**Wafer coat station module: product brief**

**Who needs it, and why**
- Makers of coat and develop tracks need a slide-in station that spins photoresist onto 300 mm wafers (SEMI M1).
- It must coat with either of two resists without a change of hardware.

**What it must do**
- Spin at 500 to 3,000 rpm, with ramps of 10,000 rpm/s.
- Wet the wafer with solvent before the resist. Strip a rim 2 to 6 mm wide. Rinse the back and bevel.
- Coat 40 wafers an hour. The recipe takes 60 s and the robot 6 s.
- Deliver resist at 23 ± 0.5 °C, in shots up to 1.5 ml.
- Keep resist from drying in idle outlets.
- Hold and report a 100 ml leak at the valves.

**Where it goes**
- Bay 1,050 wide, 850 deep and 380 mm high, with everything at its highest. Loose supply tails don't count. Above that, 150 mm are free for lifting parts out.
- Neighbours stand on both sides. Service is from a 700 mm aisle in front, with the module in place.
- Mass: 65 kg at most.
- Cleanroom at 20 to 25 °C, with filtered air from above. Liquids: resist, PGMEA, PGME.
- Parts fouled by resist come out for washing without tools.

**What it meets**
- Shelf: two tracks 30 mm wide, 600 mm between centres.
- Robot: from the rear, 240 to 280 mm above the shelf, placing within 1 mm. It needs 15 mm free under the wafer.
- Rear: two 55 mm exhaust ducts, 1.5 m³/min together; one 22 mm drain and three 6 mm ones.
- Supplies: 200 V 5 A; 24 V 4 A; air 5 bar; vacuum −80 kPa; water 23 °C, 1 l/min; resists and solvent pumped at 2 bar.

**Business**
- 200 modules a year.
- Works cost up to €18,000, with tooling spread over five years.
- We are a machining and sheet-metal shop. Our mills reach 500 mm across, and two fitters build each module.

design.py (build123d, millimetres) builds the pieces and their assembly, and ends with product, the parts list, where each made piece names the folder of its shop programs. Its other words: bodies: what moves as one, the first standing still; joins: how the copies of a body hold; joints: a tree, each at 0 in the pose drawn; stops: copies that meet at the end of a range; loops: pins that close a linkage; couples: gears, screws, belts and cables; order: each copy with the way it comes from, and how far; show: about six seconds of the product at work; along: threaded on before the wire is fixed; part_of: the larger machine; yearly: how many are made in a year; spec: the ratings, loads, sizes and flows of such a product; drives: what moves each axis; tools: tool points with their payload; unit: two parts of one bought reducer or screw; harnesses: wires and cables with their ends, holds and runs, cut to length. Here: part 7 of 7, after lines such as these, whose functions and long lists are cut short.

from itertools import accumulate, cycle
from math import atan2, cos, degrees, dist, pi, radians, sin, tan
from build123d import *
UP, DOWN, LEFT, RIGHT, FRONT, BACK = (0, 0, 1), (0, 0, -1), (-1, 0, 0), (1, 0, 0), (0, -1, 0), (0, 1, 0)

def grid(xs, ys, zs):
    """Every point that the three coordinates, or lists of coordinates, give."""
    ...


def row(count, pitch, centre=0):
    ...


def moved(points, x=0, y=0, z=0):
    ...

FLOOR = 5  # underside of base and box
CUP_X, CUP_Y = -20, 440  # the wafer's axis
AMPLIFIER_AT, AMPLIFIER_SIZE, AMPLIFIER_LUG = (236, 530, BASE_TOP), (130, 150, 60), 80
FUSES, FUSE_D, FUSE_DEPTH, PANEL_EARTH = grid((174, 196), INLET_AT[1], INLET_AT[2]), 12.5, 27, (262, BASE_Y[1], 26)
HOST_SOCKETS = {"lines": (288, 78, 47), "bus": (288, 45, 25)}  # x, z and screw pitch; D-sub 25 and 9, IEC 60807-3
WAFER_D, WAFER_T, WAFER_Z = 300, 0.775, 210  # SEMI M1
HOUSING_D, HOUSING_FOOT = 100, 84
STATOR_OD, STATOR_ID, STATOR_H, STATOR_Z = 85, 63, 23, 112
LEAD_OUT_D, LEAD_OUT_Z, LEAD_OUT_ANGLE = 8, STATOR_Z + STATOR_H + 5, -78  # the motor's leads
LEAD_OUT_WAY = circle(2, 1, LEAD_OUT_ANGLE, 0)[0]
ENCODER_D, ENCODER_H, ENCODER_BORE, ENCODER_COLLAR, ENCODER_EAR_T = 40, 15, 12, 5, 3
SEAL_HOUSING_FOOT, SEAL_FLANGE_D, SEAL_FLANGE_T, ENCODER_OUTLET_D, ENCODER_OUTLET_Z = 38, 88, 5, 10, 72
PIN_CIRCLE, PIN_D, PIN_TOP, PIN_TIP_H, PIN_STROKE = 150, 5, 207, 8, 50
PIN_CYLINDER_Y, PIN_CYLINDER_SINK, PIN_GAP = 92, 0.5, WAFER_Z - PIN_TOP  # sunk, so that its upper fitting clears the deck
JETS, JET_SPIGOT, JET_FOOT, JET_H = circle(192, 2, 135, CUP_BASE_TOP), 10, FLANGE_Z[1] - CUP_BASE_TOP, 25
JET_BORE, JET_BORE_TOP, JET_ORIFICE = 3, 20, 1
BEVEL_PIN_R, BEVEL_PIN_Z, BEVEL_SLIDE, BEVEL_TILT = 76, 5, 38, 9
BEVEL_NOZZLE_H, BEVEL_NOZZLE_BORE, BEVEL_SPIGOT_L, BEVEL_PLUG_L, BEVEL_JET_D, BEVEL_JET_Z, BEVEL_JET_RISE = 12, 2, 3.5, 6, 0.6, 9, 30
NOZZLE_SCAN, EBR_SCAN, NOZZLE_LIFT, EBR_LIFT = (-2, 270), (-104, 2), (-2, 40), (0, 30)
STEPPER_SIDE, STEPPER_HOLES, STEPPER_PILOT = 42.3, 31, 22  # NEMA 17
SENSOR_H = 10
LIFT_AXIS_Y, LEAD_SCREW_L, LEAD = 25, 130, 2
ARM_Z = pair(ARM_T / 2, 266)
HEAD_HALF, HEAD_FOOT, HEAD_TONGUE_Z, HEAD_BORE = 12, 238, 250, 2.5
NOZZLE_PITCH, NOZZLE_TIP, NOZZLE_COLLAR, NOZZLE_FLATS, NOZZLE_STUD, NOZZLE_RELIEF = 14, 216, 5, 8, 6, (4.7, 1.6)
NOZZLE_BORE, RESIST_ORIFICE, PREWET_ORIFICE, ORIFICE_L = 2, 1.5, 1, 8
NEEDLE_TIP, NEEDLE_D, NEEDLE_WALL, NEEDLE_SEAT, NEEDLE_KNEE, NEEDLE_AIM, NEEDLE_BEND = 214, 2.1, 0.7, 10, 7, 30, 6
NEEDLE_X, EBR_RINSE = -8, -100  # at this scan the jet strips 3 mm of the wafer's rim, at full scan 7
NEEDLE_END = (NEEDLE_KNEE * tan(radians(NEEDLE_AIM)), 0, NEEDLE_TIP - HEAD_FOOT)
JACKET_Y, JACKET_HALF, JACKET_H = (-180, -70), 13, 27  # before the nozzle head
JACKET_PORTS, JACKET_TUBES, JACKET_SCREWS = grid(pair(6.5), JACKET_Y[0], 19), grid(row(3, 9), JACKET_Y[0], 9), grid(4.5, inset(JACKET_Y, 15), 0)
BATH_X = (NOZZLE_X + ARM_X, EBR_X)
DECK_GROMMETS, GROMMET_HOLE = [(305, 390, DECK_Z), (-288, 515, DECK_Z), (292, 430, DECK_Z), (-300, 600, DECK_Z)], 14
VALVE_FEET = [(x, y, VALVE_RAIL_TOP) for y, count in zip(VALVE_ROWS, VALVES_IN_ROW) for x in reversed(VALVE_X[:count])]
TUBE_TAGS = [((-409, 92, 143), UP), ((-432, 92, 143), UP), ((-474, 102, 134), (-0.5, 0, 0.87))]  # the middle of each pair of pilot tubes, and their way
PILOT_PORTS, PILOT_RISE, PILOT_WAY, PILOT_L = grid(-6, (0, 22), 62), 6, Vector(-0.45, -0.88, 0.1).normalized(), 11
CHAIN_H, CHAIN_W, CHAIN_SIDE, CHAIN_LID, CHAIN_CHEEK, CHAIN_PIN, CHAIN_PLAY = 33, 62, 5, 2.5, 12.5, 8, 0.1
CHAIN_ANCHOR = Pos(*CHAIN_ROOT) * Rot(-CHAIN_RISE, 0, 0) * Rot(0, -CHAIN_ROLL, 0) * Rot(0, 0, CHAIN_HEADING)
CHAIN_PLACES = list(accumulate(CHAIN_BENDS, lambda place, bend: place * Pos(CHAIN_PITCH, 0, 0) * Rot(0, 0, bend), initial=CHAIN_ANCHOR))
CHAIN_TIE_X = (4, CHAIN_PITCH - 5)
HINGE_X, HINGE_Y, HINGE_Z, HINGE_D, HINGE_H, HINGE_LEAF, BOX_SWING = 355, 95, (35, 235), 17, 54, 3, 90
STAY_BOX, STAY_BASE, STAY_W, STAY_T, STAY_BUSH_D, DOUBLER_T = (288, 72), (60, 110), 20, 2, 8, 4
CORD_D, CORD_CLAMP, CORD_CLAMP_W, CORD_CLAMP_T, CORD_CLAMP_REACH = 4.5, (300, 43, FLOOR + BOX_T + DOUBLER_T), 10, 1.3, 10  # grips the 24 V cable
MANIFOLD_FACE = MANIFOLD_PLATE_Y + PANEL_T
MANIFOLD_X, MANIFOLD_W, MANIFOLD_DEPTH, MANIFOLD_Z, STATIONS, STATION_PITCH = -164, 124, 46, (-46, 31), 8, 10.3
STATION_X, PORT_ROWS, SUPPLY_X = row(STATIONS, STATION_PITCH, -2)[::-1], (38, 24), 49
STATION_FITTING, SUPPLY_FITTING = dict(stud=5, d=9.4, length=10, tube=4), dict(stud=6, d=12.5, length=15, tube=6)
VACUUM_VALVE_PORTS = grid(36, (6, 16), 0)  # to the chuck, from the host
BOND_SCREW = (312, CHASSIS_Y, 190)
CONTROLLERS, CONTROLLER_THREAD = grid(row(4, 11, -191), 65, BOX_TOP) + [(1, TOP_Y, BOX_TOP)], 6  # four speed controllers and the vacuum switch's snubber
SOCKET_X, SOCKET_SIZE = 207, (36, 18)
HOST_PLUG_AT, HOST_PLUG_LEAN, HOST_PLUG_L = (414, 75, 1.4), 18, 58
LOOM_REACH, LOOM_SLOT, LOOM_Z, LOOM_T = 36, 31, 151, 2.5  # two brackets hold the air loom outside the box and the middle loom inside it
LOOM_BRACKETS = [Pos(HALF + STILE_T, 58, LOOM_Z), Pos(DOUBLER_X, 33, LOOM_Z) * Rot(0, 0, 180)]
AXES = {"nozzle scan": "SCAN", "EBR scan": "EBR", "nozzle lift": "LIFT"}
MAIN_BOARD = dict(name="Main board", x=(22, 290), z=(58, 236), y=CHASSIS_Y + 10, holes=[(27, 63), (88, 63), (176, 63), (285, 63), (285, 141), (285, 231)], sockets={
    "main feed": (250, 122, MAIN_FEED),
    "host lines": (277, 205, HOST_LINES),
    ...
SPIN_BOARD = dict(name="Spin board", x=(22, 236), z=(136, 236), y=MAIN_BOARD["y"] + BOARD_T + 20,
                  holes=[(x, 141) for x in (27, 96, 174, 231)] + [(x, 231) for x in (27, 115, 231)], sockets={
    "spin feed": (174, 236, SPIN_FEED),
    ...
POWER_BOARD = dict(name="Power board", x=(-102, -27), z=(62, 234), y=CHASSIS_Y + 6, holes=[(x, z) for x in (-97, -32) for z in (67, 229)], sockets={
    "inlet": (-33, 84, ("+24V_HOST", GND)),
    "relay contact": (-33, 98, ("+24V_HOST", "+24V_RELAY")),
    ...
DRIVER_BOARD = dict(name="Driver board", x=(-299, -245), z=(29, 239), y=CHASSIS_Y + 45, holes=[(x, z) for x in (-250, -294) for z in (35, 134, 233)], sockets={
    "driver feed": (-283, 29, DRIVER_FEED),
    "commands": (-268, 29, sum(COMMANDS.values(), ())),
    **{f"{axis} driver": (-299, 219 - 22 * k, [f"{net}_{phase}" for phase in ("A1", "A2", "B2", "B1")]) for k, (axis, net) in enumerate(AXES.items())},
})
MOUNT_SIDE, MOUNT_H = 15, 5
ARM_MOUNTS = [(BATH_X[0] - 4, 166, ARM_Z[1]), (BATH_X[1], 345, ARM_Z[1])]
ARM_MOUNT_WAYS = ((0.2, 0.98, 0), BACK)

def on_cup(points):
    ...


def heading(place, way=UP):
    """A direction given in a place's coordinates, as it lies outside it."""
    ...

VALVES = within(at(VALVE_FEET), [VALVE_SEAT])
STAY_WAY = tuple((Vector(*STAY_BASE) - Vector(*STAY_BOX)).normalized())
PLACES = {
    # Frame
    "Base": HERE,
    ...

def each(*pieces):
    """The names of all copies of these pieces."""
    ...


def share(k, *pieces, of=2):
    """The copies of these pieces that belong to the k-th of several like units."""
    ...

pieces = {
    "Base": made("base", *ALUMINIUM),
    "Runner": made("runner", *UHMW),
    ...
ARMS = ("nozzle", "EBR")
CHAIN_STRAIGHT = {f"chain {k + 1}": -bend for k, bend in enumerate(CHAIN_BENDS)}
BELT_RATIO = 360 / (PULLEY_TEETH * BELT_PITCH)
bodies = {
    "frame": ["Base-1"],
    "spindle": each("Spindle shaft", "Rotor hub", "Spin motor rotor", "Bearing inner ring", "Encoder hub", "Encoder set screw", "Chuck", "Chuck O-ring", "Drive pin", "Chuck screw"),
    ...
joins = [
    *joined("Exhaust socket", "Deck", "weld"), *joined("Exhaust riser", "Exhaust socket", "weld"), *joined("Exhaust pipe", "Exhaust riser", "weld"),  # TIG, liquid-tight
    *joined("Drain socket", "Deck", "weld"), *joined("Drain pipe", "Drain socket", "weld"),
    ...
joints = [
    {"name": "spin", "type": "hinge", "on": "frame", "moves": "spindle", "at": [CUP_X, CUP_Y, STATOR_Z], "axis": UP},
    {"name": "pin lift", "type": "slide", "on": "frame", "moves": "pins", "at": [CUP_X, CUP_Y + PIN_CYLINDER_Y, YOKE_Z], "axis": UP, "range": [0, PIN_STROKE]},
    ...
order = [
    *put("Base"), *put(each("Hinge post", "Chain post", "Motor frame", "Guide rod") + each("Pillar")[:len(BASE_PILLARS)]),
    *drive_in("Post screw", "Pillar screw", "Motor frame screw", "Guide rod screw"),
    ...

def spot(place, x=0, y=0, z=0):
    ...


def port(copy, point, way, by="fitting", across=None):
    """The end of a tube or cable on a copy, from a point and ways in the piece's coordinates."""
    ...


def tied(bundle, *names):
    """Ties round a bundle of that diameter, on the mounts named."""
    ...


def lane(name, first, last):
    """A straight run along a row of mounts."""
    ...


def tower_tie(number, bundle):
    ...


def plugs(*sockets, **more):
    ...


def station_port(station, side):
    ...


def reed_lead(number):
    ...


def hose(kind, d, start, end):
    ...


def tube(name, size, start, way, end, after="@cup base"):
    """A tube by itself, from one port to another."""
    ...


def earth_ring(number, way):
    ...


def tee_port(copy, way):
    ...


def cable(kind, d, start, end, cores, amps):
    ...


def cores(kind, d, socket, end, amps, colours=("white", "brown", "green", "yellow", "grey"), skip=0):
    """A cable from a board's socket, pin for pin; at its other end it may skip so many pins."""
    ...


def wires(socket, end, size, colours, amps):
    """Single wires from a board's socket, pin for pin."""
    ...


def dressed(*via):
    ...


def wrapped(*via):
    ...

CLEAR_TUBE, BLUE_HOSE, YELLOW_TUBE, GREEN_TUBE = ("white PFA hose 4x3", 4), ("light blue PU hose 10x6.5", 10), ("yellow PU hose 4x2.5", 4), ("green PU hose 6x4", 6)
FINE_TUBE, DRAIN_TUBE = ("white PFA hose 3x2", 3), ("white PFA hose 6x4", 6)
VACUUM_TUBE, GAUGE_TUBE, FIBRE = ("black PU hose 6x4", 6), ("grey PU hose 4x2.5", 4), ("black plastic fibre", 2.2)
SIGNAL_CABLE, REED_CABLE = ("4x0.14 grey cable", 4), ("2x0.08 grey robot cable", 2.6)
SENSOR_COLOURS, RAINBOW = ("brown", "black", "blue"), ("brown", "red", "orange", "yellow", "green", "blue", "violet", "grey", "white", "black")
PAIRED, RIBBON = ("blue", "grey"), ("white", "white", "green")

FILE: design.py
SOCKETS = {name: {"board": f"{board['name']}-1", "ref": f"J{k}", "x": x, "z": z, "nets": [(pin, net) for pin, net in enumerate(nets, 1) if net]}
           for board in (MAIN_BOARD, SPIN_BOARD, POWER_BOARD, DRIVER_BOARD) for k, (name, (x, z, nets)) in enumerate(board["sockets"].items(), 1)}
THREADED = {"fitted_in_place": True}  # the cable is threaded first, and gets its plug afterwards
ELBOW_MOUTH, HEAD_ELBOW_MOUTH, LOW_ELBOW_MOUTH, FITTING_MOUTH, UNION_MOUTH = (15, 0, 10), (16, 0, 14), (12, 0, 5.5), (0, 0, 16), (0, 0, -18)
VALVE_INLET, VALVE_OUTLET = (0, 12, -14), (0, -12, -14)
LIQUIDS = ("resist 1", "prewet", "resist 2", "bath", "edge rinse", "back rinse", "bevel rinse")  # of valves 1 to 7
IN_CHAIN = CHAIN_SIDE + 15 - CHAIN_W / 2  # the bundle lies on the tie bridges
SUPPLIED = [f"valve {k + 1}" for k in range(len(VALVES))] + ["flange in", "flange out"]
PILOTS = {f"{k + 1}{'AB'[j]}": (k, j) for k in range(3) for j in range(2)}  # valve and port
REAR_PILOTS = {"4": (0, 1), "5": (4, 1), "6": (5, 0), "7": (5, 1)}  # station and port; these valves shut by their springs
CYLINDER_LINES = ("pins up", "pins down", "EBR up", "EBR down")
STEPPERS = {"nozzle scan": ("Scan motor-1", (0, 12, -48), DOWN), "EBR scan": ("Scan motor-2", (0, 12, -48), DOWN), "nozzle lift": ("Lift motor-1", (-14, -STEPPER_SIDE / 2, -22), (0.6, -0.8, 0))}

supply_tubes = {
    "name": "Supply tubes",
    "ends": {
        "liquids": {"by": "open", "body": "link 7", "at": [-263, -177, 226], "out": [-0.4, 0.9, 0.2]},
        "water": {"by": "open", "body": "link 7", "at": [-261, -139, 239], "out": [-0.6, 0.75, 0.25]},
        **{f"valve {k + 1}": port(body, VALVE_INLET, DOWN) for k, body in enumerate(each("Valve body"))},
        **{f"{liquid} out": port(f"Valve body-{k + 1}", VALVE_OUTLET, DOWN) for k, liquid in enumerate(LIQUIDS[:4])},
        **{liquid: port(f"Head elbow-{k + 1}", HEAD_ELBOW_MOUTH, RIGHT) for k, liquid in enumerate(LIQUIDS[:3])},
        "bath": port("Bath fitting-1", FITTING_MOUTH, UP),
        "flange in": port("Water elbow-1", ELBOW_MOUTH, RIGHT), "flange out": port("Water elbow-2", ELBOW_MOUTH, RIGHT),
        "jacket in": port("Hose barb-1", FITTING_MOUTH, UP), "jacket out": port("Hose barb-2", FITTING_MOUTH, UP),
    },
    "holds": {
        "mouth": {"tie": "Chain end link-1", "at": spot(CHAIN_PLACES[-1], CHAIN_TIE_X[1], 0, IN_CHAIN), "along": heading(CHAIN_PLACES[-1], LEFT)},
        "root": {"tie": "Chain anchor-1", "at": spot(CHAIN_ANCHOR, CHAIN_TIE_X[0], 0, IN_CHAIN), "along": heading(CHAIN_ANCHOR, LEFT)},
        "arm": {"tie": "Arm tie mount-1", "at": spot(Pos(*ARM_MOUNTS[0]), z=MOUNT_H + 10), "along": ARM_MOUNT_WAYS[0]},
        "flange": {"at": [-120, 345, 75], "along": RIGHT},
        "coil": {"at": [-315, 245, 214], "along": [0.5, 0.65, -0.57]},
        **tied(8.5, "dispense"),
    },
    "runs": [
        {"via": ["liquids", 153, [-288, -121, 238], [-310, -70, 248], "mouth"], "cover": "white ties"},
        ["water", 119, [-290, -100, 252], [-310, -68, 255], "mouth"],
        ["mouth", 201, *[spot(place, z=IN_CHAIN) for place in CHAIN_PLACES[:0:-1]], "root"],
        *[["root", length, [-352, 180, 210], [max(-360, x + 26), y + 88, 165], [x + 22, y + 88, 122], [x, y + 80, 127], f"valve {k + 1}"]
          for k, ((x, y, z), length) in enumerate(zip(VALVE_FEET, (190, 205, 225, 255, 280, 300, 320)))],
        ["bath out", 192, [-368, 320, 112], [-352, 342, 138], [-322, 356, 182], [-294, 385, 211], "bath"],
        ["root", 430, [-335, 185, 210], [-305, 198, 160], [-298, 204, 100], [-290, 250, 89], [-220, 325, 80], "flange"],
        ["flange", 122, [-65, 362, 82], [-50, 380, 120], "flange in"], ["flange", 175, [-10, 355, 80], [10, 380, 120], "flange out"],
        *[[f"{liquid} out", 105 + 26 * k, [x + 6, y + 64, 109], [-372, y + 66, 104], [-354, y + 48, 112], "dispense"] for k, (liquid, (x, y, z)) in enumerate(zip(LIQUIDS[:3], VALVE_FEET))],
        ["dispense", 142, [-349, 172, 192], [-338, 208, 222], "coil"],
        ["root", 122, "coil", 520, [-280, 255, 150], [-268, 180, 105], [-274, 118, 145], [-276, 114, 230], [-273, 128, 274], "arm"],  # one coil, which the scan draws out
        ["arm", 79, "jacket in"], ["arm", 79, "jacket out"],
        *[["arm", length, *grid(BATH_X[0] + x, row(4, 42, CUP_Y + sum(JACKET_Y) / 2), ARM_Z[1] + z), liquid] for liquid, (x, y, z), length in zip(LIQUIDS, JACKET_TUBES, (259.3, 259, 259.7))],
    ],
    "cables": [*[hose(*CLEAR_TUBE, "liquids", end) for end in SUPPLIED], *[hose(*BLUE_HOSE, "water", end) for end in ("jacket in", "jacket out")],
               *[hose(*CLEAR_TUBE, f"{liquid} out", liquid) for liquid in LIQUIDS[:4]]],
}

solvent_tubes = {
    "name": "Solvent tubes",
    "ends": {
        **{f"{liquid} out": port(f"Valve body-{k}", VALVE_OUTLET, DOWN) for k, liquid in enumerate(LIQUIDS[4:], 5)},
        "edge rinse in": port("Head elbow-4", HEAD_ELBOW_MOUTH, RIGHT), "back rinse in": tee_port("Rinse tee-1", LEFT), "bevel rinse in": tee_port("Rinse tee-2", LEFT),
    },
    "holds": {
        **tied(8.5, "solvent 1"), **tied(7, "rinse"), **tied(4, "solvent 2", "solvent 3", "solvent 4", "solvent 5", "edge rinse"),
        "arm": {"tie": "Arm tie mount-2", "at": spot(Pos(*ARM_MOUNTS[1]), z=MOUNT_H + 2), "along": ARM_MOUNT_WAYS[1]},
    },
    "runs": [
        *[[f"{liquid} out", 128 + 25 * k, [x + 8, y + 68, 103], [-368, y + 64, 92], [-342, 290, 92], "solvent 1"] for k, (liquid, (x, y, z)) in enumerate(zip(LIQUIDS[4:], VALVE_FEET[4:]))],
        [*lane("solvent", 1, 5), 305, [270, 310, 75], [302, 370, 65], DECK_GROMMETS[0], [305, 380, 130], [305, 355, 118], "edge rinse"],
        ["edge rinse", 345, [302, 285, 120], [285, 250, 190], [262, 262, 275], [235, 305, 284], "arm", 80.5, "edge rinse in"],  # a bow, which the scan leans over
        ["solvent 1", 155, [-272, 300, 85], [-268, 340, 55], [-252, 360, 28], "rinse"],
        ["rinse", 102, "back rinse in"], ["rinse", 62, "bevel rinse in"],
    ],
    "cables": [hose(*CLEAR_TUBE, f"{liquid} out", f"{liquid} in") for liquid in LIQUIDS[4:]],
}

rinse_tubes = [
    tube("Left back rinse", CLEAR_TUBE, tee_port("Rinse tee-1", BACK), [74.5, "left jet", 149, [-89, 506, 70]], port("Jet fitting-1", FITTING_MOUTH, UP)),
    tube("Right back rinse", CLEAR_TUBE, tee_port("Rinse tee-1", RIGHT), [110, [-30, 370, 20], "right jet", 149, [46, 372, 70]], port("Jet fitting-2", FITTING_MOUTH, UP)),
    tube("Left bevel feed", CLEAR_TUBE, tee_port("Rinse tee-2", BACK), [108, [-149, 385, 26], [-142, 420, 23], "left bevel", 149, [-101, 490, 70]], port("Jet fitting-4", FITTING_MOUTH, UP)),
    tube("Right bevel feed", CLEAR_TUBE, tee_port("Rinse tee-2", RIGHT), [135.5, "bevel 1", 143, [50, 375, 19], "bevel 2", 149, [60, 490, 70]], port("Jet fitting-3", FITTING_MOUTH, UP)),
    *[tube(f"Bevel nozzle tube {k}", FINE_TUBE, port(f"Feed elbow-{k}", LOW_ELBOW_MOUTH, RIGHT), [118, *on_cup([(side * 42, 28, 186), (side * 68, 2, 194)])],
           port(f"Bevel elbow-{k}", LOW_ELBOW_MOUTH, RIGHT), "Bevel pin-2") for k, side in ((1, 1), (2, -1))],
]

DRAINS = (  # name, union and way
    ("Nozzle bath drain", 1, [320, [-288, 508, 188], DECK_GROMMETS[1], [-286, 530, 48], [-275, 600, 31]]),
    ("EBR bath drain", 2, [625, [290, 435, 178], DECK_GROMMETS[2], [280, 425, 66], [220, 405, 54], [130, 392, 50], [78, 430, 46], [64, 520, 40], [50, 600, 32]]),
    ("Gutter drain", 5, [215, [-76, 538, 75], [-82, 590, 33]]),
)
drain_tubes = [tube(name, DRAIN_TUBE, port(f"Drain fitting-{k + 1}", FITTING_MOUTH, UP), way, {**port(f"Bulkhead union-{union}", UNION_MOUTH, DOWN), "after": "@rear panel"})
               for k, (name, union, way) in enumerate(DRAINS)]

air_loom = {
    "name": "Air loom",
    "ends": {
        "air in": port("Bulkhead union-4", UNION_MOUTH, DOWN), "supply": port("Supply fitting-1", (0, 0, SUPPLY_FITTING["length"]), UP),
        **{f"station {name}": station_port(k + 1, j) for name, (k, j) in PILOTS.items()},
        **{f"pilot {name}": port(elbow, Vector(0, 0, PILOT_RISE) + PILOT_WAY * PILOT_L, PILOT_WAY) for name, elbow in zip(PILOTS | REAR_PILOTS, each("Pilot elbow"))},
        **{f"station {name}": station_port(k, j) for name, (k, j) in REAR_PILOTS.items()},
        **{f"{line} out": port(f"Speed controller-{k + 1}", (0, -5, -27), DOWN) for k, line in enumerate(CYLINDER_LINES)},
        **{line: port(f"Air elbow-{k + 1}", ELBOW_MOUTH, RIGHT) for k, line in enumerate(CYLINDER_LINES)},
        **plugs("EBR down input", "EBR up input"), "EBR down switch": reed_lead(3), "EBR up switch": reed_lead(4),
    },
    "holds": {
        "fan": {"at": [-98, 42, 218], "along": [0.85, -0.35, 0.4]},
        "hinge": {"tie": "Loom bracket-1", "at": spot(LOOM_BRACKETS[0], LOOM_REACH + 10), "along": DOWN},
        "tower": tower_tie(2, 5.5),
        **{f"tag {k}": {"by": f"Tube tag-{k}", "at": middle, "along": way} for k, (middle, way) in enumerate(TUBE_TAGS, 1)},
        **tied(19.6, "top 1", "top 2", "top 3", "air 1"), **tied(15.2, "air 2", "air 3", "air 4", "slot"), **tied(12, "tray", "pins 1", "pins 2"), **tied(10, "top 4", "post", "EBR"),
    },
    "runs": [
        ["supply", 55, [-114, 58, 202], "fan"],
        *[[f"station {name}", 72 + 9 * k, [MANIFOLD_X + STATION_X[k + 1] + 3, MANIFOLD_FACE + PORT_ROWS[j], 195], "fan"] for name, (k, j) in PILOTS.items()],
        *[[f"station {name}", 63 + 9 * k, [MANIFOLD_X + STATION_X[k] + 3, MANIFOLD_FACE + PORT_ROWS[j], 195], "fan"] for name, (k, j) in REAR_PILOTS.items()],
        *[[f"{line} out", 133 - 12 * k, [CONTROLLERS[k][0] + 8, 52, 212], [-140, 42, 206], "fan"] for k, line in enumerate(CYLINDER_LINES)],
        ["fan", 89, [-60, 24, 240], "top 1", 135, "top 2", 135, "top 3"],
        wrapped("top 3", 200, [320, 38, 234], [365, 50, 210], "hinge"),
        wrapped("hinge", 460, [390, 64, 95], [402, 100, 55], [398, 180, 50], [372, 255, 50], [330, 283, 46], "air 1"),
        ["top 3", 72, "top 4"], ["EBR down input", 70, [277, 46, 234], "top 4"], ["EBR up input", 80, [268, 46, 234], "top 4"],
        wrapped("top 4", 196, [340, 54, 243], [372, 62, 244], [392, 92, 260], [372, 120, 271], "post", 80, [295, 114, 260], "EBR"),
        ["EBR", 240, [292, 112, 150], [308, 130, 100], [285, 149, 86], "tower"],
        *[["tower", 105 + 30 * k, [226, 160, 88], [224 + 8 * k, 196, 94], [226 + 6 * k, 204.5, 116], f"EBR {end} switch"] for k, end in enumerate(("down", "up"))],
        ["EBR", 250, [290, 112, 130], [275, 125, 95], [255, 145, 118], "EBR up"], ["EBR", 240, [285, 115, 140], [275, 160, 110], [256, 185, 135], "EBR down"],
        ["air 1", 282, [140, 310, 45], [82, 380, 45], "pins 1", 73, "pins 2"],
        ["pins 2", 132, [26, 595, 44], "air in"], ["pins 2", 65, "pins up"], ["pins 2", 115, [-5, 568, 45], "pins down"],
        lane("air", 1, 4), {"via": ["air 4", 192, [-285, 278, 62], [-335, 264, 92], "slot"], "cover": "ties"},
        ["slot", 92, [-400, 245, 87], "tray"],
        ["slot", 190, [-390, 248, 88], [-394, 212, 98], [-388, 198, 150], [-387, 206, 190], "pilot 4"],
        *[["slot", 196 + 20 * k, [x + 6, y + 6, 88], [x - 11, y - 28, 98], [x - 14, y - 42, 150], [x - 15, y - 34, 190], f"pilot {k + 5}"]
          for k, (x, y, z) in enumerate(VALVE_FEET[4:])],
        *[["tray", 143, *moved([(0, 135, 88), (0, 103, 96), (-5, 91, 122)], VALVE_FEET[k][0]), f"tag {k + 1}"] for k in range(2)],
        ["tray", 160, [-414, 135, 86], [-438, 103, 96], "tag 3"],
        *[[f"tag {k + 1}", (56, 56, 60)[k] + 23 * j, f"pilot {name}"] for name, (k, j) in PILOTS.items()],
    ],
    "cables": [hose(*GREEN_TUBE, "air in", "supply"), *[hose(*YELLOW_TUBE, f"station {name}", f"pilot {name}") for name in PILOTS | REAR_PILOTS],
               *[hose(*YELLOW_TUBE, f"{line} out", line) for line in CYLINDER_LINES],
               *[cores(*REED_CABLE, f"EBR {end} input", f"EBR {end} switch", 0.01, ("brown", "blue")) for end in ("down", "up")]],
}

controller_tubes = [{
    "name": f"Air for {line}",
    "ends": {"station": station_port(STATIONS - 1 - k // 2, k % 2), "controller": port(f"Speed controller-{k + 1}", (0, 5, -27), DOWN)},
    "runs": [["station", (66, 71, 66, 74)[k], "controller"]],
    "cables": [hose(*YELLOW_TUBE, "station", "controller")],
} for k, line in enumerate(CYLINDER_LINES)]

SWEEP = {  # from the main board down to the floor: free length, and where each cable is led
    "main link": (265, [252, 56, 186], [222, 70, 150], [192, 68, 100], [174, 56, 50]),
    "main interlock": (250, [254, 56, 170], [226, 68, 135], [197, 64, 90], [180, 54, 48]),
    "nozzle scan command": (235, [255, 54, 152], [228, 62, 118], [202, 60, 80], [186, 52, 44]),
    "EBR scan command": (225, [255, 52, 136], [228, 58, 105], [205, 55, 70], [190, 50, 38]),
    "nozzle lift command": (210, [254, 50, 120], [228, 53, 95], [207, 50, 62], [192, 46, 32]),
    "main feed": (185, [234, 48, 114], [206, 48, 92], [186, 46, 62], [176, 45, 36]),
    "bevel input": (175, [236, 44, 98], [214, 44, 76], [201, 42, 48], [188, 42, 26]),
    "vacuum output": (195, [234, 40, 89], [190, 40, 82], [156, 46, 70], [148, 52, 48], [162, 52, 30]),
}
FAN = {"spin link": 205, "spin interlock": 195, "pins down input": 190, "pins up input": 185, "leak input": 170}  # from the spin board: free length

lower_loom = {
    "name": "Lower loom",
    "ends": {
        **plugs(*SWEEP, *FAN, "to main", "to driver", "driver feed", "commands", *[f"{axis} {socket}" for axis in AXES for socket in ("driver", "input")]),
        **{axis: port(*lead, "lead") for axis, lead in STEPPERS.items()},
        **{f"{axis} home": {**port(sensor, (-12, 0, SENSOR_H / 2), LEFT, "JST ZH 3", BACK), "after": sensor, **THREADED} for axis, sensor in zip(AXES, each("Home sensor"))},
        "pins down": reed_lead(1), "pins up": reed_lead(2), "leak": port("Leak sensor-1", (12, 12, 0), RIGHT, "lead"),
        "fibre amplifier": port("Fibre amplifier-1", (35, 28, 0), RIGHT, "lead"), "vacuum coil": port("Vacuum valve-1", (2, 45, 0), RIGHT, "lead"),
        "vacuum in": port("Bulkhead union-3", UNION_MOUTH, DOWN), "vacuum valve": port("Vacuum valve-1", VACUUM_VALVE_PORTS[1], RIGHT),
        "vacuum tee": tee_port("Vacuum tee-1", LEFT), "chuck": port("Vacuum fitting-1", FITTING_MOUTH, UP),
        **{f"channel {k + 1}": port("Fibre amplifier-1", (-35, 16 + 10 * k, 0), LEFT) for k in range(2)},
        **{f"bevel seat {k}": port(f"Fibre head-{k}", (0, 0, -8), DOWN, "lead") for k in (1, 2)},
    },
    "holds": {
        **tied(18, "floor 5", "motor 1"), **tied(15, "floor 4"), **tied(14, "link 3", "link 4"), **tied(12, "motor 2", "motor 3"),
        **tied(10, "floor 1", "floor 2", "floor 3", "link 1", "link 2", "motor 4", "motor 5"), **tied(9, "between boards", "end wall", "vacuum 1", "vacuum 2", "vacuum 3"),
        **tied(7, "left of bed", "bed", "wall 1", "wall 2", "wall 3"), **tied(3.5, "right of bed", "tray side"), "tower": tower_tie(1, 7.5),
    },
    "runs": [
        # Between the boards
        *[[socket, *way, "link 4"] for socket, way in SWEEP.items()],
        *[[socket, length, *moved([(-14, 66, -10)], SOCKETS[socket]["x"], z=SOCKETS[socket]["z"]), [50 - 7 * k, 68, 176], [16 - 2 * k, 48, 136], "between boards"]
          for k, (socket, length) in enumerate(FAN.items())],
        ["between boards", 125, [10, 30, 48], [30, 43, 22], "link 3"], ["between boards", 160, [16, 34, 56], [55, 56, 32], "floor 4"],
        lane("link", 1, 4),
        ["to main", 185, [-40, 52, 96], [-16, 60, 82], [0, 52, 44], "link 3"], ["fibre amplifier", 148, [-16, 51, 70], [0, 48, 36], "link 3"],
        ["vacuum coil", 185, [-60, 50, 32], [0, 46, 24], "link 3"],
        ["to driver", 165, [-52, 58, 96], [-36, 68, 80], [-32, 58, 46], [-44, 46, 22], "link 2"],
        ["driver feed", 85, [-272, 52, 10], "link 1"], ["commands", 67, [-255, 50, 13], "link 1"],
        # To the hinge
        *[[f"{axis} driver", 130 - 22 * k, [-329, 60, 205 - 22 * k], "end wall"] for k, axis in enumerate(AXES)],
        ["end wall", 162, [-324, 68, 45], [-295, 72, 18], "floor 1"],
        *[[f"{axis} input", 130 - 5 * k, [250 - 14 * k, 46 - 3 * k, 72], [220 - 4 * k, 47 - 2 * k, 50], [220 - 4 * k, 47, 28], "floor 5"] for k, axis in enumerate(AXES)],
        ["vacuum valve", 198, [0, 40, 30], "floor 4"], ["vacuum tee", 131, [45, 34, 27], "floor 4"],
        *[[f"channel {k + 1}", 232, [-165, 42 + 8 * k, 76], [-195, 52, 48], [-165, 58, 20], "floor 2"] for k in range(2)],
        lane("floor", 1, 5),
        wrapped("floor 5", 476, [335, 46, 48], [378, 80, 45], [378, 150, 35], [362, 230, 66], [325, 270, 72], [295, 315, 40], "motor 1"),
        # Under the deck
        lane("motor", 1, 5),
        ["motor 1", 155, [222, 322, 32], [222, 312, 68], [270, 300, 74], "EBR scan"],
        ["motor 1", 140, [212, 322, 34], [200, 292, 44], "right of bed", 80, [202, 200, 27], "EBR scan home"],
        {"via": ["motor 1", 203, [170, 338, 36], [104, 376, 36], "vacuum 1"], "cover": "ties"},
        [*lane("vacuum", 1, 2), 91, [80, 574, 22], "vacuum 3", 112, [0, 610, 40], "vacuum in"],
        ["vacuum 3", 135, [-10, 588, 18], [-42, 568, 18], [-46, 544, 18], "pins down"], ["vacuum 3", 110, [12, 582, 24], [6, 558, 38], [5, 539, 60], "pins up"],
        ["motor 1", 320, [170, 342, 42], [98, 410, 62], [83, 438, 115], "bevel seat 1"],
        ["motor 3", 102, [-14, 345, 38], "chuck"], ["motor 3", 305, [-60, 335, 36], [-118, 400, 52], [-122, 438, 105], "bevel seat 2"],
        ["motor 5", 112, [-245, 318, 50], [-255, 295, 72], "nozzle scan"],
        ["motor 5", 275, [-275, 312, 32], [-315, 268, 62], [-330, 250, 86], [-346, 240, 92], [-355, 215, 83], "tray side", 85, [-366, 124, 80], "leak"],
        ["motor 5", 140, [-275, 310, 24], "left of bed", 130, [-290, 196, 28], [-268, 180, 28], "nozzle scan home"],
        ["left of bed", 69, "bed", 160, [-303, 145, 36], [-298, 137, 78], [-275, 112, 86], "wall 1", 85, "wall 2", 170, [-115, 108, 125], [-100, 108, 175], "wall 3"],
        ["wall 3", 345, [-10, 116, 175], [8, 130, 140], [-12, 144, 102], [-60, 151, 86], "tower"],  # a U that rolls with the scan
        ["tower", 34, "nozzle lift"], ["tower", 63, [-222, 148, 96], "nozzle lift home"],
    ],
    "cables": [
        *[cores("4x0.25 grey robot cable", 4.2, f"{axis} driver", axis, 1.5, ("black", "green", "blue", "red")) for axis in AXES],
        *[cores("3x0.08 grey robot cable", 2.6, f"{axis} input", f"{axis} home", 0.02, SENSOR_COLOURS) for axis in AXES],
        *[cores(*SIGNAL_CABLE, f"{axis} command", "commands", 0.01, skip=4 * k) for k, axis in enumerate(AXES)],
        *[cores(*REED_CABLE, f"{end} input", end, 0.01, ("brown", "blue")) for end in ("pins down", "pins up")],
        cores("3x0.14 grey cable", 3.5, "leak input", "leak", 0.03, SENSOR_COLOURS),
        cores("3x0.14 grey twisted-pair cable", 4, "main link", "spin link", 0.03), cores(*SIGNAL_CABLE, "main interlock", "spin interlock", 0.01),
        cores("4x0.25 grey cable", 4.5, "to main", "main feed", 0.7), cores("2x0.34 grey cable", 4.5, "to driver", "driver feed", 2),
        cores(*SIGNAL_CABLE, "bevel input", "fibre amplifier", 0.05, (*SENSOR_COLOURS, "white")), cores("2x0.14 black cable", 3.4, "vacuum output", "vacuum coil", 0.13, ("red", "black")),
        hose(*VACUUM_TUBE, "vacuum in", "vacuum valve"), hose(*VACUUM_TUBE, "vacuum tee", "chuck"), *[hose(*FIBRE, f"channel {k}", f"bevel seat {k}") for k in (1, 2)],
    ],
}

RIBBON_JOINT = {"by": "DF11 20", "body": "box", "at": [262.5, 62, 90], "row": [1, 0, -0.3]}  # a plug pair behind the ribbon

middle_loom = {
    "name": "Middle loom",
    "ends": {
        **plugs("servo control", "servo pulses"), **plugs("scope port", exit=RIGHT), **plugs("host bus", exit=BACK),
        "pulse jacket": {"by": "strip", "body": "box", "at": [10, 74, 95], "along": [-1, 0, -0.15]},
        "ribbon": {**RIBBON_JOINT, "out": [0.3, 0, 1], "mates": "Host ribbon.loom"},
        "chassis": {"on": "Bond screw-1", "by": "ring M3", "at": BOND_SCREW, "out": DOWN, "row": BACK}, "earth": earth_ring(3, FRONT),
        **{f"rear {name}": {**port(f"Host {name} socket-1", (0, 0, -6), DOWN, "solder", RIGHT), "pitch": 1.4} for name in HOST_SOCKETS},
        "amplifier control": port("Servo amplifier-1", (-4, -AMPLIFIER_SIZE[1] / 2, 15), FRONT, "Micro-Fit 2x6", RIGHT),
        "amplifier pulses": port("Servo amplifier-1", (24, -AMPLIFIER_SIZE[1] / 2, 15), FRONT, "JST PHD 12", RIGHT),
        "scope": {**port("Scope-1", (2, 0, 14.5), LEFT, "M8 5"), "exit": DOWN, **THREADED},
    },
    "holds": {
        "hinge": {"tie": "Loom bracket-2", "at": spot(LOOM_BRACKETS[1], LOOM_SLOT, -7.5 - LOOM_T), "along": [0.6, 0, 0.8]},
        "sleeve": {"at": [120, 56, 108], "along": [-0.9, 0.3, -0.3]},
        **tied(11.5, "front 1"), **tied(13, "front 2", "front 3"), **tied(17, "host 1"), **tied(11.5, "host 2", "host 3"), **tied(5, "scope 1", "scope 2", "scope 3", "scope 4"),
    },
    "runs": [
        ["servo pulses", 85, [44, 72, 125], "pulse jacket", 220, [-45, 76, 87], [-75, 75, 52], [-45, 75, 17], "front 1"],
        ["host bus", 370, [132, 60, 36], [70, 36, 34], [0, 26, 22], [-42, 40, 26], [-48, 60, 28], [-28, 74, 22], "front 1"],
        ["servo control", 37, "sleeve"], {"via": ["sleeve", 245, [75, 74, 96], [38, 78, 72], [30, 78, 42], [58, 76, 24], "front 2"], "cover": "sleeve"},
        lane("front", 1, 3), ["front 3", 185, [266, 76, 36], [284, 68, 85], "hinge"],
        ["ribbon", 79, "hinge"],
        ["scope port", 370, [274, 60, 220], [300, 68, 222], [326, 74, 195], [330, 76, 100], [320, 74, 62], [298, 66, 62], [290, 54, 100], "hinge"],
        ["chassis", 115, [306, 14, 140], [298, 26, 118], "hinge"],
        wrapped("hinge", 437, [340, 50, 180], [366, 76, 184], [378, 112, 165], [380, 175, 122], [370, 250, 90], [341, 305, 66], [313, 342, 36], "host 1"),
        {"via": ["host 1", 108, [262, 410, 28], "amplifier control"], "cover": "sleeve"}, ["host 1", 93, "amplifier pulses"], ["host 1", 60, "earth"],
        {"via": ["host 1", 113, [316, 425, 27], *lane("host", 2, 3)], "cover": "ties"},
        ["host 3", 105, [298, 630, 36], "rear bus"], ["host 3", 120, [300, 630, 62], "rear lines"],
        ["host 3", 185, [308, 622, 48], [265, 638, 86], *lane("scope", 1, 4), 330, [-250, 625, 70], [-288, 606, 70], DECK_GROMMETS[3], [-290, 616, 170], [-272, 632, 225], "scope"],
    ],
    "wires": [
        *wires("servo pulses", "pulse jacket", "AWG26", PAIRED, 0.02), *wires("servo control", "amplifier control", "AWG24", RAINBOW, 0.05),
        ["PE", "chassis.1", "earth.1", "1.5 mm2 green-yellow flex"],
    ],
    "cables": [
        cores("20x0.08 white cable", 6.5, "host lines", "rear lines", 0.1, RIBBON) | {"from": "ribbon"},
        cores("12x0.14 white screened twisted-pair cable", 6.3, "servo pulses", "amplifier pulses", 0.02, PAIRED) | {"from": "pulse jacket"},
        cores("3x0.25 blue screened twisted-pair cable", 5, "host bus", "rear bus", 0.05), cores("5x0.14 white screened twisted-pair cable", 5, "scope port", "scope", 0.1),
    ],
}

box_cables = [{
    "name": "Host ribbon",
    "ends": {**plugs("host lines"), "loom": {**RIBBON_JOINT, "out": [-0.3, 0, -1], "mates": "Middle loom.ribbon"}},
    "runs": [{**dressed("host lines", 227, [277, 42, 205], [297, 42, 205], [291, 42, 185], [279, 76, 145], [255, 76, 65], [255, 62, 65], "loom"), "cover": "bonded"}],
    "wires": wires("host lines", "loom", "AWG28", RIBBON, 0.1),
}, {
    "name": "Valve cable",
    "ends": {**plugs("valve outputs"), "manifold": port("Valve manifold-1", (-MANIFOLD_W / 2 - 7, 30, -20.5), BACK, "Micro-Fit 2x9", UP)},
    "holds": {"sleeve": {"at": [98, 64, 88], "along": [-0.8, 0, -0.6]}, **tied(8, "coils 1")},
    "runs": [["valve outputs", 90, [88, 72, 136], [108, 68, 108], "sleeve"],
             {"via": ["sleeve", 285, [40, 64, 56], [-15, 58, 42], [-62, 34, 30], [-100, 29, 16], "coils 1", 180, [-210, 34, 20], [-238, 56, 48], [-235, 76, 88], "manifold"], "cover": "white sleeve"}],
    "wires": wires("valve outputs", "manifold", "AWG24", PAIRED, 0.2),
}, {
    "name": "Spin feed",
    "ends": plugs("to spin", "spin feed"),
    "holds": {"sleeve": {"at": [-94, 76, 218], "along": [0.3, 0, 0.95]}, **tied(5.5, "roof 1", "roof 2")},
    "runs": [dressed("to spin", 90, [-42, 62, 206], [-78, 74, 205], "sleeve"), {"via": ["sleeve", 130, [-72, 77, 243], [-35, 76, 250], "roof 1", 121, [75, 68, 250], "roof 2"], "cover": "sleeve"},
             ["roof 2", 55, [164, 48, 257], "spin feed"]],
    "wires": wires("to spin", "spin feed", "AWG20", ("orange", "brown"), 0.5),
}, {
    "name": "Pendant cable",
    "ends": {**plugs("pendant port"), "socket": {**port("Top socket-1", (0, 0, -12), DOWN, "solder", RIGHT), "pitch": 2.5}},
    "holds": {"sleeve": {"at": [SOCKET_X + 2, 56, 217], "along": DOWN}},
    "runs": [["socket", 37, "sleeve"], {**dressed("sleeve", 154, [209, 57, 160], [224, 54, 122], [218, 45, 102], [203, 42, 108], "pendant port"), "cover": "sleeve"}],
    "wires": wires("pendant port", "socket", "AWG24", RAINBOW, 0.1),
}, {
    "name": "Relay contact",
    "ends": {**plugs("relay contact"), "relay": port("Supply relay-1", (0, 15, 21), UP, "ferrule", BACK)},
    "holds": tied(5.5, "under relay"),
    "runs": [{"via": ["relay", 140, [-7, 20, 230], [-18, 16, 210], "under relay", 75, [-17, 26, 100], [-24, 46, 98], "relay contact"], "cover": "sleeve"}],
    "wires": wires("relay contact", "relay", "AWG18", ("brown", "orange"), 3),
}, {
    "name": "Relay coil",
    "ends": {**plugs("relay coil"), "relay": port("Supply relay-1", (-7.5, 28, 0), LEFT, "ferrule", BACK)},
    "runs": [dressed("relay", 93, [-24, 35, 174], [-42, 35, 170], [-55, 36, 190], [-56, 36, 208], "relay coil")],
    "wires": wires("relay coil", "relay", "AWG22", ("grey",), 0.03),
}, {
    "name": "Vacuum switch cable",
    "ends": {**plugs("vacuum input"), "switch": port("Vacuum switch-1", (-10, 4, -28), DOWN, "lead")},
    "runs": [["switch", 225, [-70, 56, 200], [-50, 58, 174], [-10, 68, 158], [20, 78, 180], [33, 72, 212], "vacuum input"]],
    "cables": [cores("3x0.14 black cable", 3.5, "vacuum input", "switch", 0.03, SENSOR_COLOURS)],
}]

vacuum_tubes = [
    tube("Vacuum link", VACUUM_TUBE, port("Vacuum valve-1", VACUUM_VALVE_PORTS[0], RIGHT), [46.1], tee_port("Vacuum tee-1", RIGHT), "Lip screw-1"),
    tube("Vacuum gauge line", GAUGE_TUBE, tee_port("Vacuum tee-1", BACK), [198, [-8, 30, 125], [-12, 50, 195]], port("Speed controller-5", (0, -5, -27), DOWN), "Lip screw-1"),
    tube("Vacuum switch line", GAUGE_TUBE, port("Speed controller-5", (0, 5, -27), DOWN), [112, [-26, 58, 186]], port("Vacuum switch-1", (6, 0, -50), DOWN), "Lip screw-1"),
]

mains = {
    "name": "Mains",
    "after": "Earth screw-2",
    "ends": {
        "inlet": {**port("Power inlet-1", (0, 0, -12), DOWN, "solder", RIGHT), "pitch": 6},
        "amplifier": port("Servo amplifier-1", (0, AMPLIFIER_SIZE[1] / 2, 35), BACK, "ferrule", RIGHT),
        **{f"fuse {k}": {**port(f"Fuse holder-{k}", (0, 0, -FUSE_DEPTH), DOWN, "solder"), "row": UP, "pitch": 6} for k in (1, 2)},
        "earth": earth_ring(1, LEFT),
        "panel": {"on": "Panel earth screw-1", "by": "ring M4", "at": PANEL_EARTH, "out": UP, "row": FRONT},
    },
    "holds": {"fork": {"at": [216, 634, 54], "along": RIGHT}},
    "runs": [["inlet", 44, "fork"], ["amplifier", 36, "fork"], ["fork", 56, "fuse 1"], ["fork", 33, "fuse 2"], ["inlet", 110, [240, 632, 35], "earth"], ["inlet", 85, [252, 650, 64], "panel"]],
    "wires": [
        *[wire for k, colour in enumerate(("brown", "black"), 1) for wire in (
            [f"L{k}", f"inlet.{k}", f"fuse {k}.1", f"1.5 mm2 {colour} 600 V", 5], [f"L{k} fused", f"fuse {k}.2", f"amplifier.{k}", f"1.5 mm2 {colour} 600 V", 5])],
        *[["PE", "inlet.3", f"{stud}.1", "1.5 mm2 green-yellow"] for stud in ("earth", "panel")],
    ],
}

amplifier_earth = {
    "name": "Amplifier earth",
    "after": "Earth screw-2",
    "ends": {"amplifier": port("Servo amplifier-1", (-20, AMPLIFIER_SIZE[1] / 2, 35), BACK, "ferrule", RIGHT), "earth": earth_ring(2, RIGHT)},
    "runs": [["amplifier", 52, "earth"]],
    "wires": [["PE", "amplifier.1", "earth.1", "1.5 mm2 green-yellow"]],
}

encoder_cable = {
    "name": "Encoder cable",
    "after": "Earth screw-2",
    "ends": {"spindle": port("Encoder-1", (ENCODER_D / 2, 0, ENCODER_OUTLET_Z - HOUSING_FOOT), RIGHT, "lead"),
             "amplifier": port("Servo amplifier-1", (-52, -AMPLIFIER_SIZE[1] / 2, 20), FRONT, "Micro-Fit 2x2", RIGHT)},
    "holds": tied(4.5, "encoder"),
    "runs": [["spindle", 170, [55, 436, 68], [85, 395, 35], "encoder", 110, [170, 395, 28], "amplifier"]],
    "cables": [cable("4x0.14 grey screened twisted-pair cable", 4.5, "spindle", "amplifier", {"+5V": "red", "encoder 0V": "black", "SD+": "blue", "SD-": "violet"}, 0.2)],
}

spin_power = {
    "name": "Spin power",
    "ends": {"amplifier": port("Servo amplifier-1", (-30, -AMPLIFIER_SIZE[1] / 2, 35), FRONT, "screw", RIGHT),
             "motor": port("Spin motor stator-1", Vector(LEAD_OUT_WAY) * 40 + Vector(0, 0, LEAD_OUT_Z - STATOR_Z), LEAD_OUT_WAY, "lead")},
    "holds": tied(6.5, "spin"),
    "runs": [["amplifier", 172, [200, 385, 40], "spin", 212, [20, 345, 45], [2, 332, 120], "motor"]],
    "cables": [cable("4x0.75 black screened cable", 6.5, "amplifier", "motor", {"U": "brown", "V": "black", "W": "grey", "PE": "green-yellow"}, 4)],
}

control_supply = {
    "name": "Control supply",
    "ends": {"host": port("Host plug-1", (0, 0, HOST_PLUG_L), UP, "lead"), **plugs("inlet")},
    "holds": {**tied(CORD_D, "feed 1", "feed 2"),
              "clamp": {"by": "Cord clamp-1", "at": spot(Pos(*CORD_CLAMP), 0, -CORD_CLAMP_REACH, CORD_CLAMP_T + CORD_D / 2), "along": RIGHT}},
    "runs": [["inlet", 145, [-32, 52, 70], [-22, 38, 42], [-4, 30, 17], *lane("feed", 1, 2), 115.5, "clamp"],
             dressed("clamp", 412, [340, 34, 24], [364, 56, 13], [385, 64, 6], [405, 65, 3], [428, 63, 3], [446, 60, 9], [458, 60, 20],
                     [465, 60, 42], [461, 62, 62], [450, 65, 81], [434, 70, 100], [412, 76, 120], [388, 80, 131], [370, 79, 124], [369, 77, 105], [384, 75, 83], "host")],
    "cables": [cores("2x0.75 grey cable", CORD_D, "inlet", "host", 4, ("brown", "blue"))],
}

# Supplies, switched and fused in the host, whose stop button and door interlocks cut them:
#   200 V AC, 5 A: rear inlet, a T 6.3 A fuse in each line, servo amplifier; Spin power to the spin motor (750 W, 4 A); the encoder reports to the amplifier.
#   24 V DC, 4 A: host plug, Control supply, power board; from there the main, spin and driver boards. The host's stop loop holds the supply relay,
#   behind which lie the stepper drivers, the manifold's coils and the amplifier's safe-torque-off inputs.
#   Air, 5 bar: rear union, green tube, valve manifold. Vacuum, -80 kPa: rear union, Lower loom, vacuum valve, seal housing; the vacuum switch is teed off.
#   Resists and solvent, 2 bar, from the host's pumps: Supply tubes, valves 1 to 3, water jacket, nozzles; valve 4, nozzle bath; valves 5 to 7, Solvent tubes,
#   EBR needle, back rinse jets and bevel nozzles. All of it leaves by the drain pipe and the three drain unions.
#   Water, 23 C, 1 bar: Supply tubes, to and from motor flange and water jacket.
# Loads:
#   two scan motors and the lift motor, 1.5 A a phase: driver board, Lower loom.
#   pin and EBR cylinders: manifold stations 7 and 8, speed controllers, Air loom. Dispense valves: stations 1 to 6, Air loom.
#   main board: vacuum valve (3 W), scope (2 W), home sensors, the EBR cylinder's reed switches, fibre amplifier; the host's lines and bus, by the Middle loom.
#   spin board: manifold coils (0.6 W each), servo amplifier, the pin cylinder's reed switches, vacuum switch, leak sensor, and the pendant's socket on top.
harnesses = [supply_tubes, solvent_tubes, *rinse_tubes, *drain_tubes, air_loom, *controller_tubes, lower_loom, middle_loom, *vacuum_tubes,
             mains, amplifier_earth, spin_power, encoder_cable, control_supply, *box_cables]


def flow(medium, bar, bore, inlet, outlet):
    """A passage between two points, each given as a copy and a point of its piece."""
    return {"of": medium, "bar": bar, "bore": bore, "in": port(*inlet, UP)["at"], "out": port(*outlet, UP)["at"]}


IN_ELBOW, IN_HEAD_ELBOW, IN_LOW_ELBOW = moved([ELBOW_MOUTH, HEAD_ELBOW_MOUTH, LOW_ELBOW_MOUTH], x=-2)
IN_FITTING, IN_NOZZLE = (0, 0, 12), (0, 0, NOZZLE_TIP - HEAD_FOOT + 1)
flows = [
    flow("air", 5, 4, ("Bulkhead union-4", (0, 0, 4)), ("Bulkhead union-4", (0, 0, -14))),
    flow("vacuum", 0.8, 1.5, ("Chuck screw-1", (0, 0, 1)), ("Vacuum fitting-1", IN_FITTING)),
    flow("water", 1, 2, ("Water elbow-1", IN_ELBOW), ("Water elbow-2", IN_ELBOW)),
    flow("water", 1, 3, ("Hose barb-1", IN_FITTING), ("Hose barb-2", IN_FITTING)),
    flow("photoresist", 2, RESIST_ORIFICE, ("Head elbow-1", IN_HEAD_ELBOW), ("Resist nozzle-1", IN_NOZZLE)),
    flow("PGMEA", 2, PREWET_ORIFICE, ("Head elbow-2", IN_HEAD_ELBOW), ("Prewet nozzle-1", IN_NOZZLE)),
    flow("photoresist", 2, RESIST_ORIFICE, ("Head elbow-3", IN_HEAD_ELBOW), ("Resist nozzle-2", IN_NOZZLE)),
    flow("PGMEA", 2, NEEDLE_D - 2 * NEEDLE_WALL, ("Head elbow-4", IN_HEAD_ELBOW), ("EBR needle-1", NEEDLE_END)),
    *[flow("PGMEA", 2, JET_ORIFICE, (f"Jet fitting-{k}", IN_FITTING), (f"Back rinse jet-{k}", (0, 0, JET_H - 1))) for k in (1, 2)],
    *[flow("PGMEA", 2, BEVEL_JET_D, (f"Bevel elbow-{k}", IN_LOW_ELBOW), (f"Bevel nozzle-{k}", (2.2, 0, 10.3))) for k in (1, 2)],
]

product = {
    "name": "300 mm wafer spin coat station, two nozzles",
    "yearly": 200,
    "part_of": "wafer coat and develop track",
    "pieces": pieces,
    "bodies": bodies,
    "joins": joins,
    "joints": joints,
    "loops": [{"between": ["stay", "frame"], "type": "slot", "at": [*STAY_BASE, FLOOR - 1.2], "axis": UP, "along": STAY_WAY}],

    "stops": [
        {"joint": "box swing", "at": 0, "between": ["Catch tab-1", "Magnetic catch-1"]},
        {"joint": "box swing", "at": BOX_SWING, "between": ["Stay-1", "Stay bush-2"]},
        {"joint": "nozzle scan", "at": NOZZLE_SCAN[0], "between": ["Nozzle carriage-1", "Buffer-1"]},
        {"joint": "nozzle scan", "at": NOZZLE_SCAN[1], "between": ["Nozzle carriage-1", "Buffer-2"]},
        {"joint": "EBR scan", "at": EBR_SCAN[0], "between": ["EBR carriage-1", "Buffer-2"]},
        {"joint": "EBR scan", "at": EBR_SCAN[1], "between": ["EBR carriage-1", "Buffer-3"]},
        {"joint": "nozzle lift", "at": NOZZLE_LIFT[0], "between": ["Lift column-1", "Motor shelf-1"]},
        {"joint": "nozzle lift", "at": NOZZLE_LIFT[1], "between": ["Lift rail block-1", "Lift stop pin-1"]},
        *[{"joint": "EBR lift", "at": end, "between": ["EBR cylinder rod-1", "EBR cylinder-1"]} for end in EBR_LIFT],
        *[{"joint": "pin lift", "at": end, "between": ["Pin cylinder rod-1", "Pin cylinder-1"]} for end in (0, PIN_STROKE)],
        *[{"joint": f"bevel slide {k + 1}", "at": end, "between": share(k, "Bevel pin", "Bevel rail")} for k in range(2) for end in (0, BEVEL_SLIDE)],
        *[{"joint": f"bevel tilt {k + 1}", "at": end, "between": share(k, "Bevel arm", "Bevel rail")} for k in range(2) for end in (0, BEVEL_TILT)],
    ],
    "couples": [
        {"follows": "lift screw", "drive": "nozzle lift", "ratio": -360 / LEAD, "between": ["Lift lead screw-1", "Lift nut-1"], "unit": True},
        *[couple for k, (arm, belt) in enumerate(zip(ARMS, each("Nozzle belt", "EBR belt"))) for couple in (
            {"follows": f"{arm} pulley", "drive": f"{arm} scan", "ratio": BELT_RATIO, "between": share(k, "Scan pulley", "Belt clamp"), "belt": belt},
            {"follows": f"{arm} idler", "drive": f"{arm} pulley", "between": share(k, "Idler pulley", "Scan pulley"), "belt": belt})],
    ],
    "drives": [
        {"joint": "spin", "by": ["Spin motor stator-1", "Spin motor rotor-1"], "rated": 2.4, "peak": 6.7, "speed": 24000},
        {"joint": "pin lift", "by": ["Pin cylinder-1", "Pin cylinder rod-1"], "rated": 115, "peak": 157, "speed": 60},  # at 5 bar
        {"joint": "nozzle scan", "by": ["Scan motor-1", "Scan motor shaft-1"], "rated": 25, "peak": 43, "speed": 400},
        {"joint": "nozzle lift", "by": ["Lift motor-1", "Lift lead screw-1"], "rated": 90, "peak": 150, "speed": 25},  # the screw locks itself
        {"joint": "EBR scan", "by": ["Scan motor-2", "Scan motor shaft-2"], "rated": 25, "peak": 43, "speed": 200},
        {"joint": "EBR lift", "by": ["EBR cylinder-1", "EBR cylinder rod-1"], "rated": 75, "peak": 100, "speed": 60},  # at 5 bar
    ],
    "tools": [
        {"on": "Chuck-1", "at": [CUP_X, CUP_Y, WAFER_Z], "payload_kg": 0.13},
        {"on": "Prewet nozzle-1", "at": [BATH_X[0], CUP_Y, NOZZLE_TIP], "payload_kg": 0},
        {"on": "EBR needle-1", "at": spot(PLACES["EBR needle"][0], *NEEDLE_END), "payload_kg": 0},
    ],
    "order": order,
    "harnesses": harnesses,
    "show": [
        {"move": {"pin lift": PIN_GAP}, "seconds": 0.2},
        {"move": {"pin lift": PIN_STROKE, "wafer lift": PIN_STROKE - PIN_GAP}, "seconds": 0.8},
        {"move": {"pin lift": PIN_GAP, "wafer lift": 0, "nozzle lift": NOZZLE_LIFT[1]}, "seconds": 0.8},
        {"move": {"pin lift": 0, "nozzle scan": CUP_X - BATH_X[0] + NOZZLE_PITCH}, "seconds": 0.8},
        {"move": {"nozzle lift": 2, "spin": 360}, "seconds": 0.6},
        {"move": {"nozzle lift": NOZZLE_LIFT[1], "EBR lift": EBR_LIFT[1], "spin": 1080}, "seconds": 0.6},
        {"move": {"nozzle scan": 0, "EBR scan": EBR_RINSE, "spin": 2160}, "seconds": 0.8},
        {"move": {"nozzle lift": 0, "EBR lift": 0, "spin": 2880}, "seconds": 0.5},
        {"move": {"EBR lift": EBR_LIFT[1], "spin": 3600, **CHAIN_STRAIGHT}, "seconds": 0.5},
        {"move": {"EBR scan": 0, "box swing": BOX_SWING}, "seconds": 1.4},
    ],
    "spec": {
        "grams": 55000,
        "wafer": WAFER_D, "rpm": 4000, "volts": 200, "bar": 5, "range_c": [20, 25],
        "watts": 300,  # over a coat cycle; some 900 while the spindle speeds up
        "meets": ["photoresist", "PGMEA", "PGME"],
        "wetted": each("Resist nozzle", "Prewet nozzle", "Nozzle head", "EBR head", "EBR needle", "Nozzle bath", "EBR bath", "Bath lid", "Outer cup", "Inner cup", "Airflow ring", "Cup cover",
                       "Ring pin", "Cup base", "Back rinse jet", "Feed bush", "Bevel arm", "Bevel plug", "Bevel nozzle", "Drain socket", "Drain pipe"),
        "flows": flows,
        "mates": [["Chuck-1", "spin chuck for a 300 wafer"], ["Wafer-1", "wafer 300"]],
    },
}
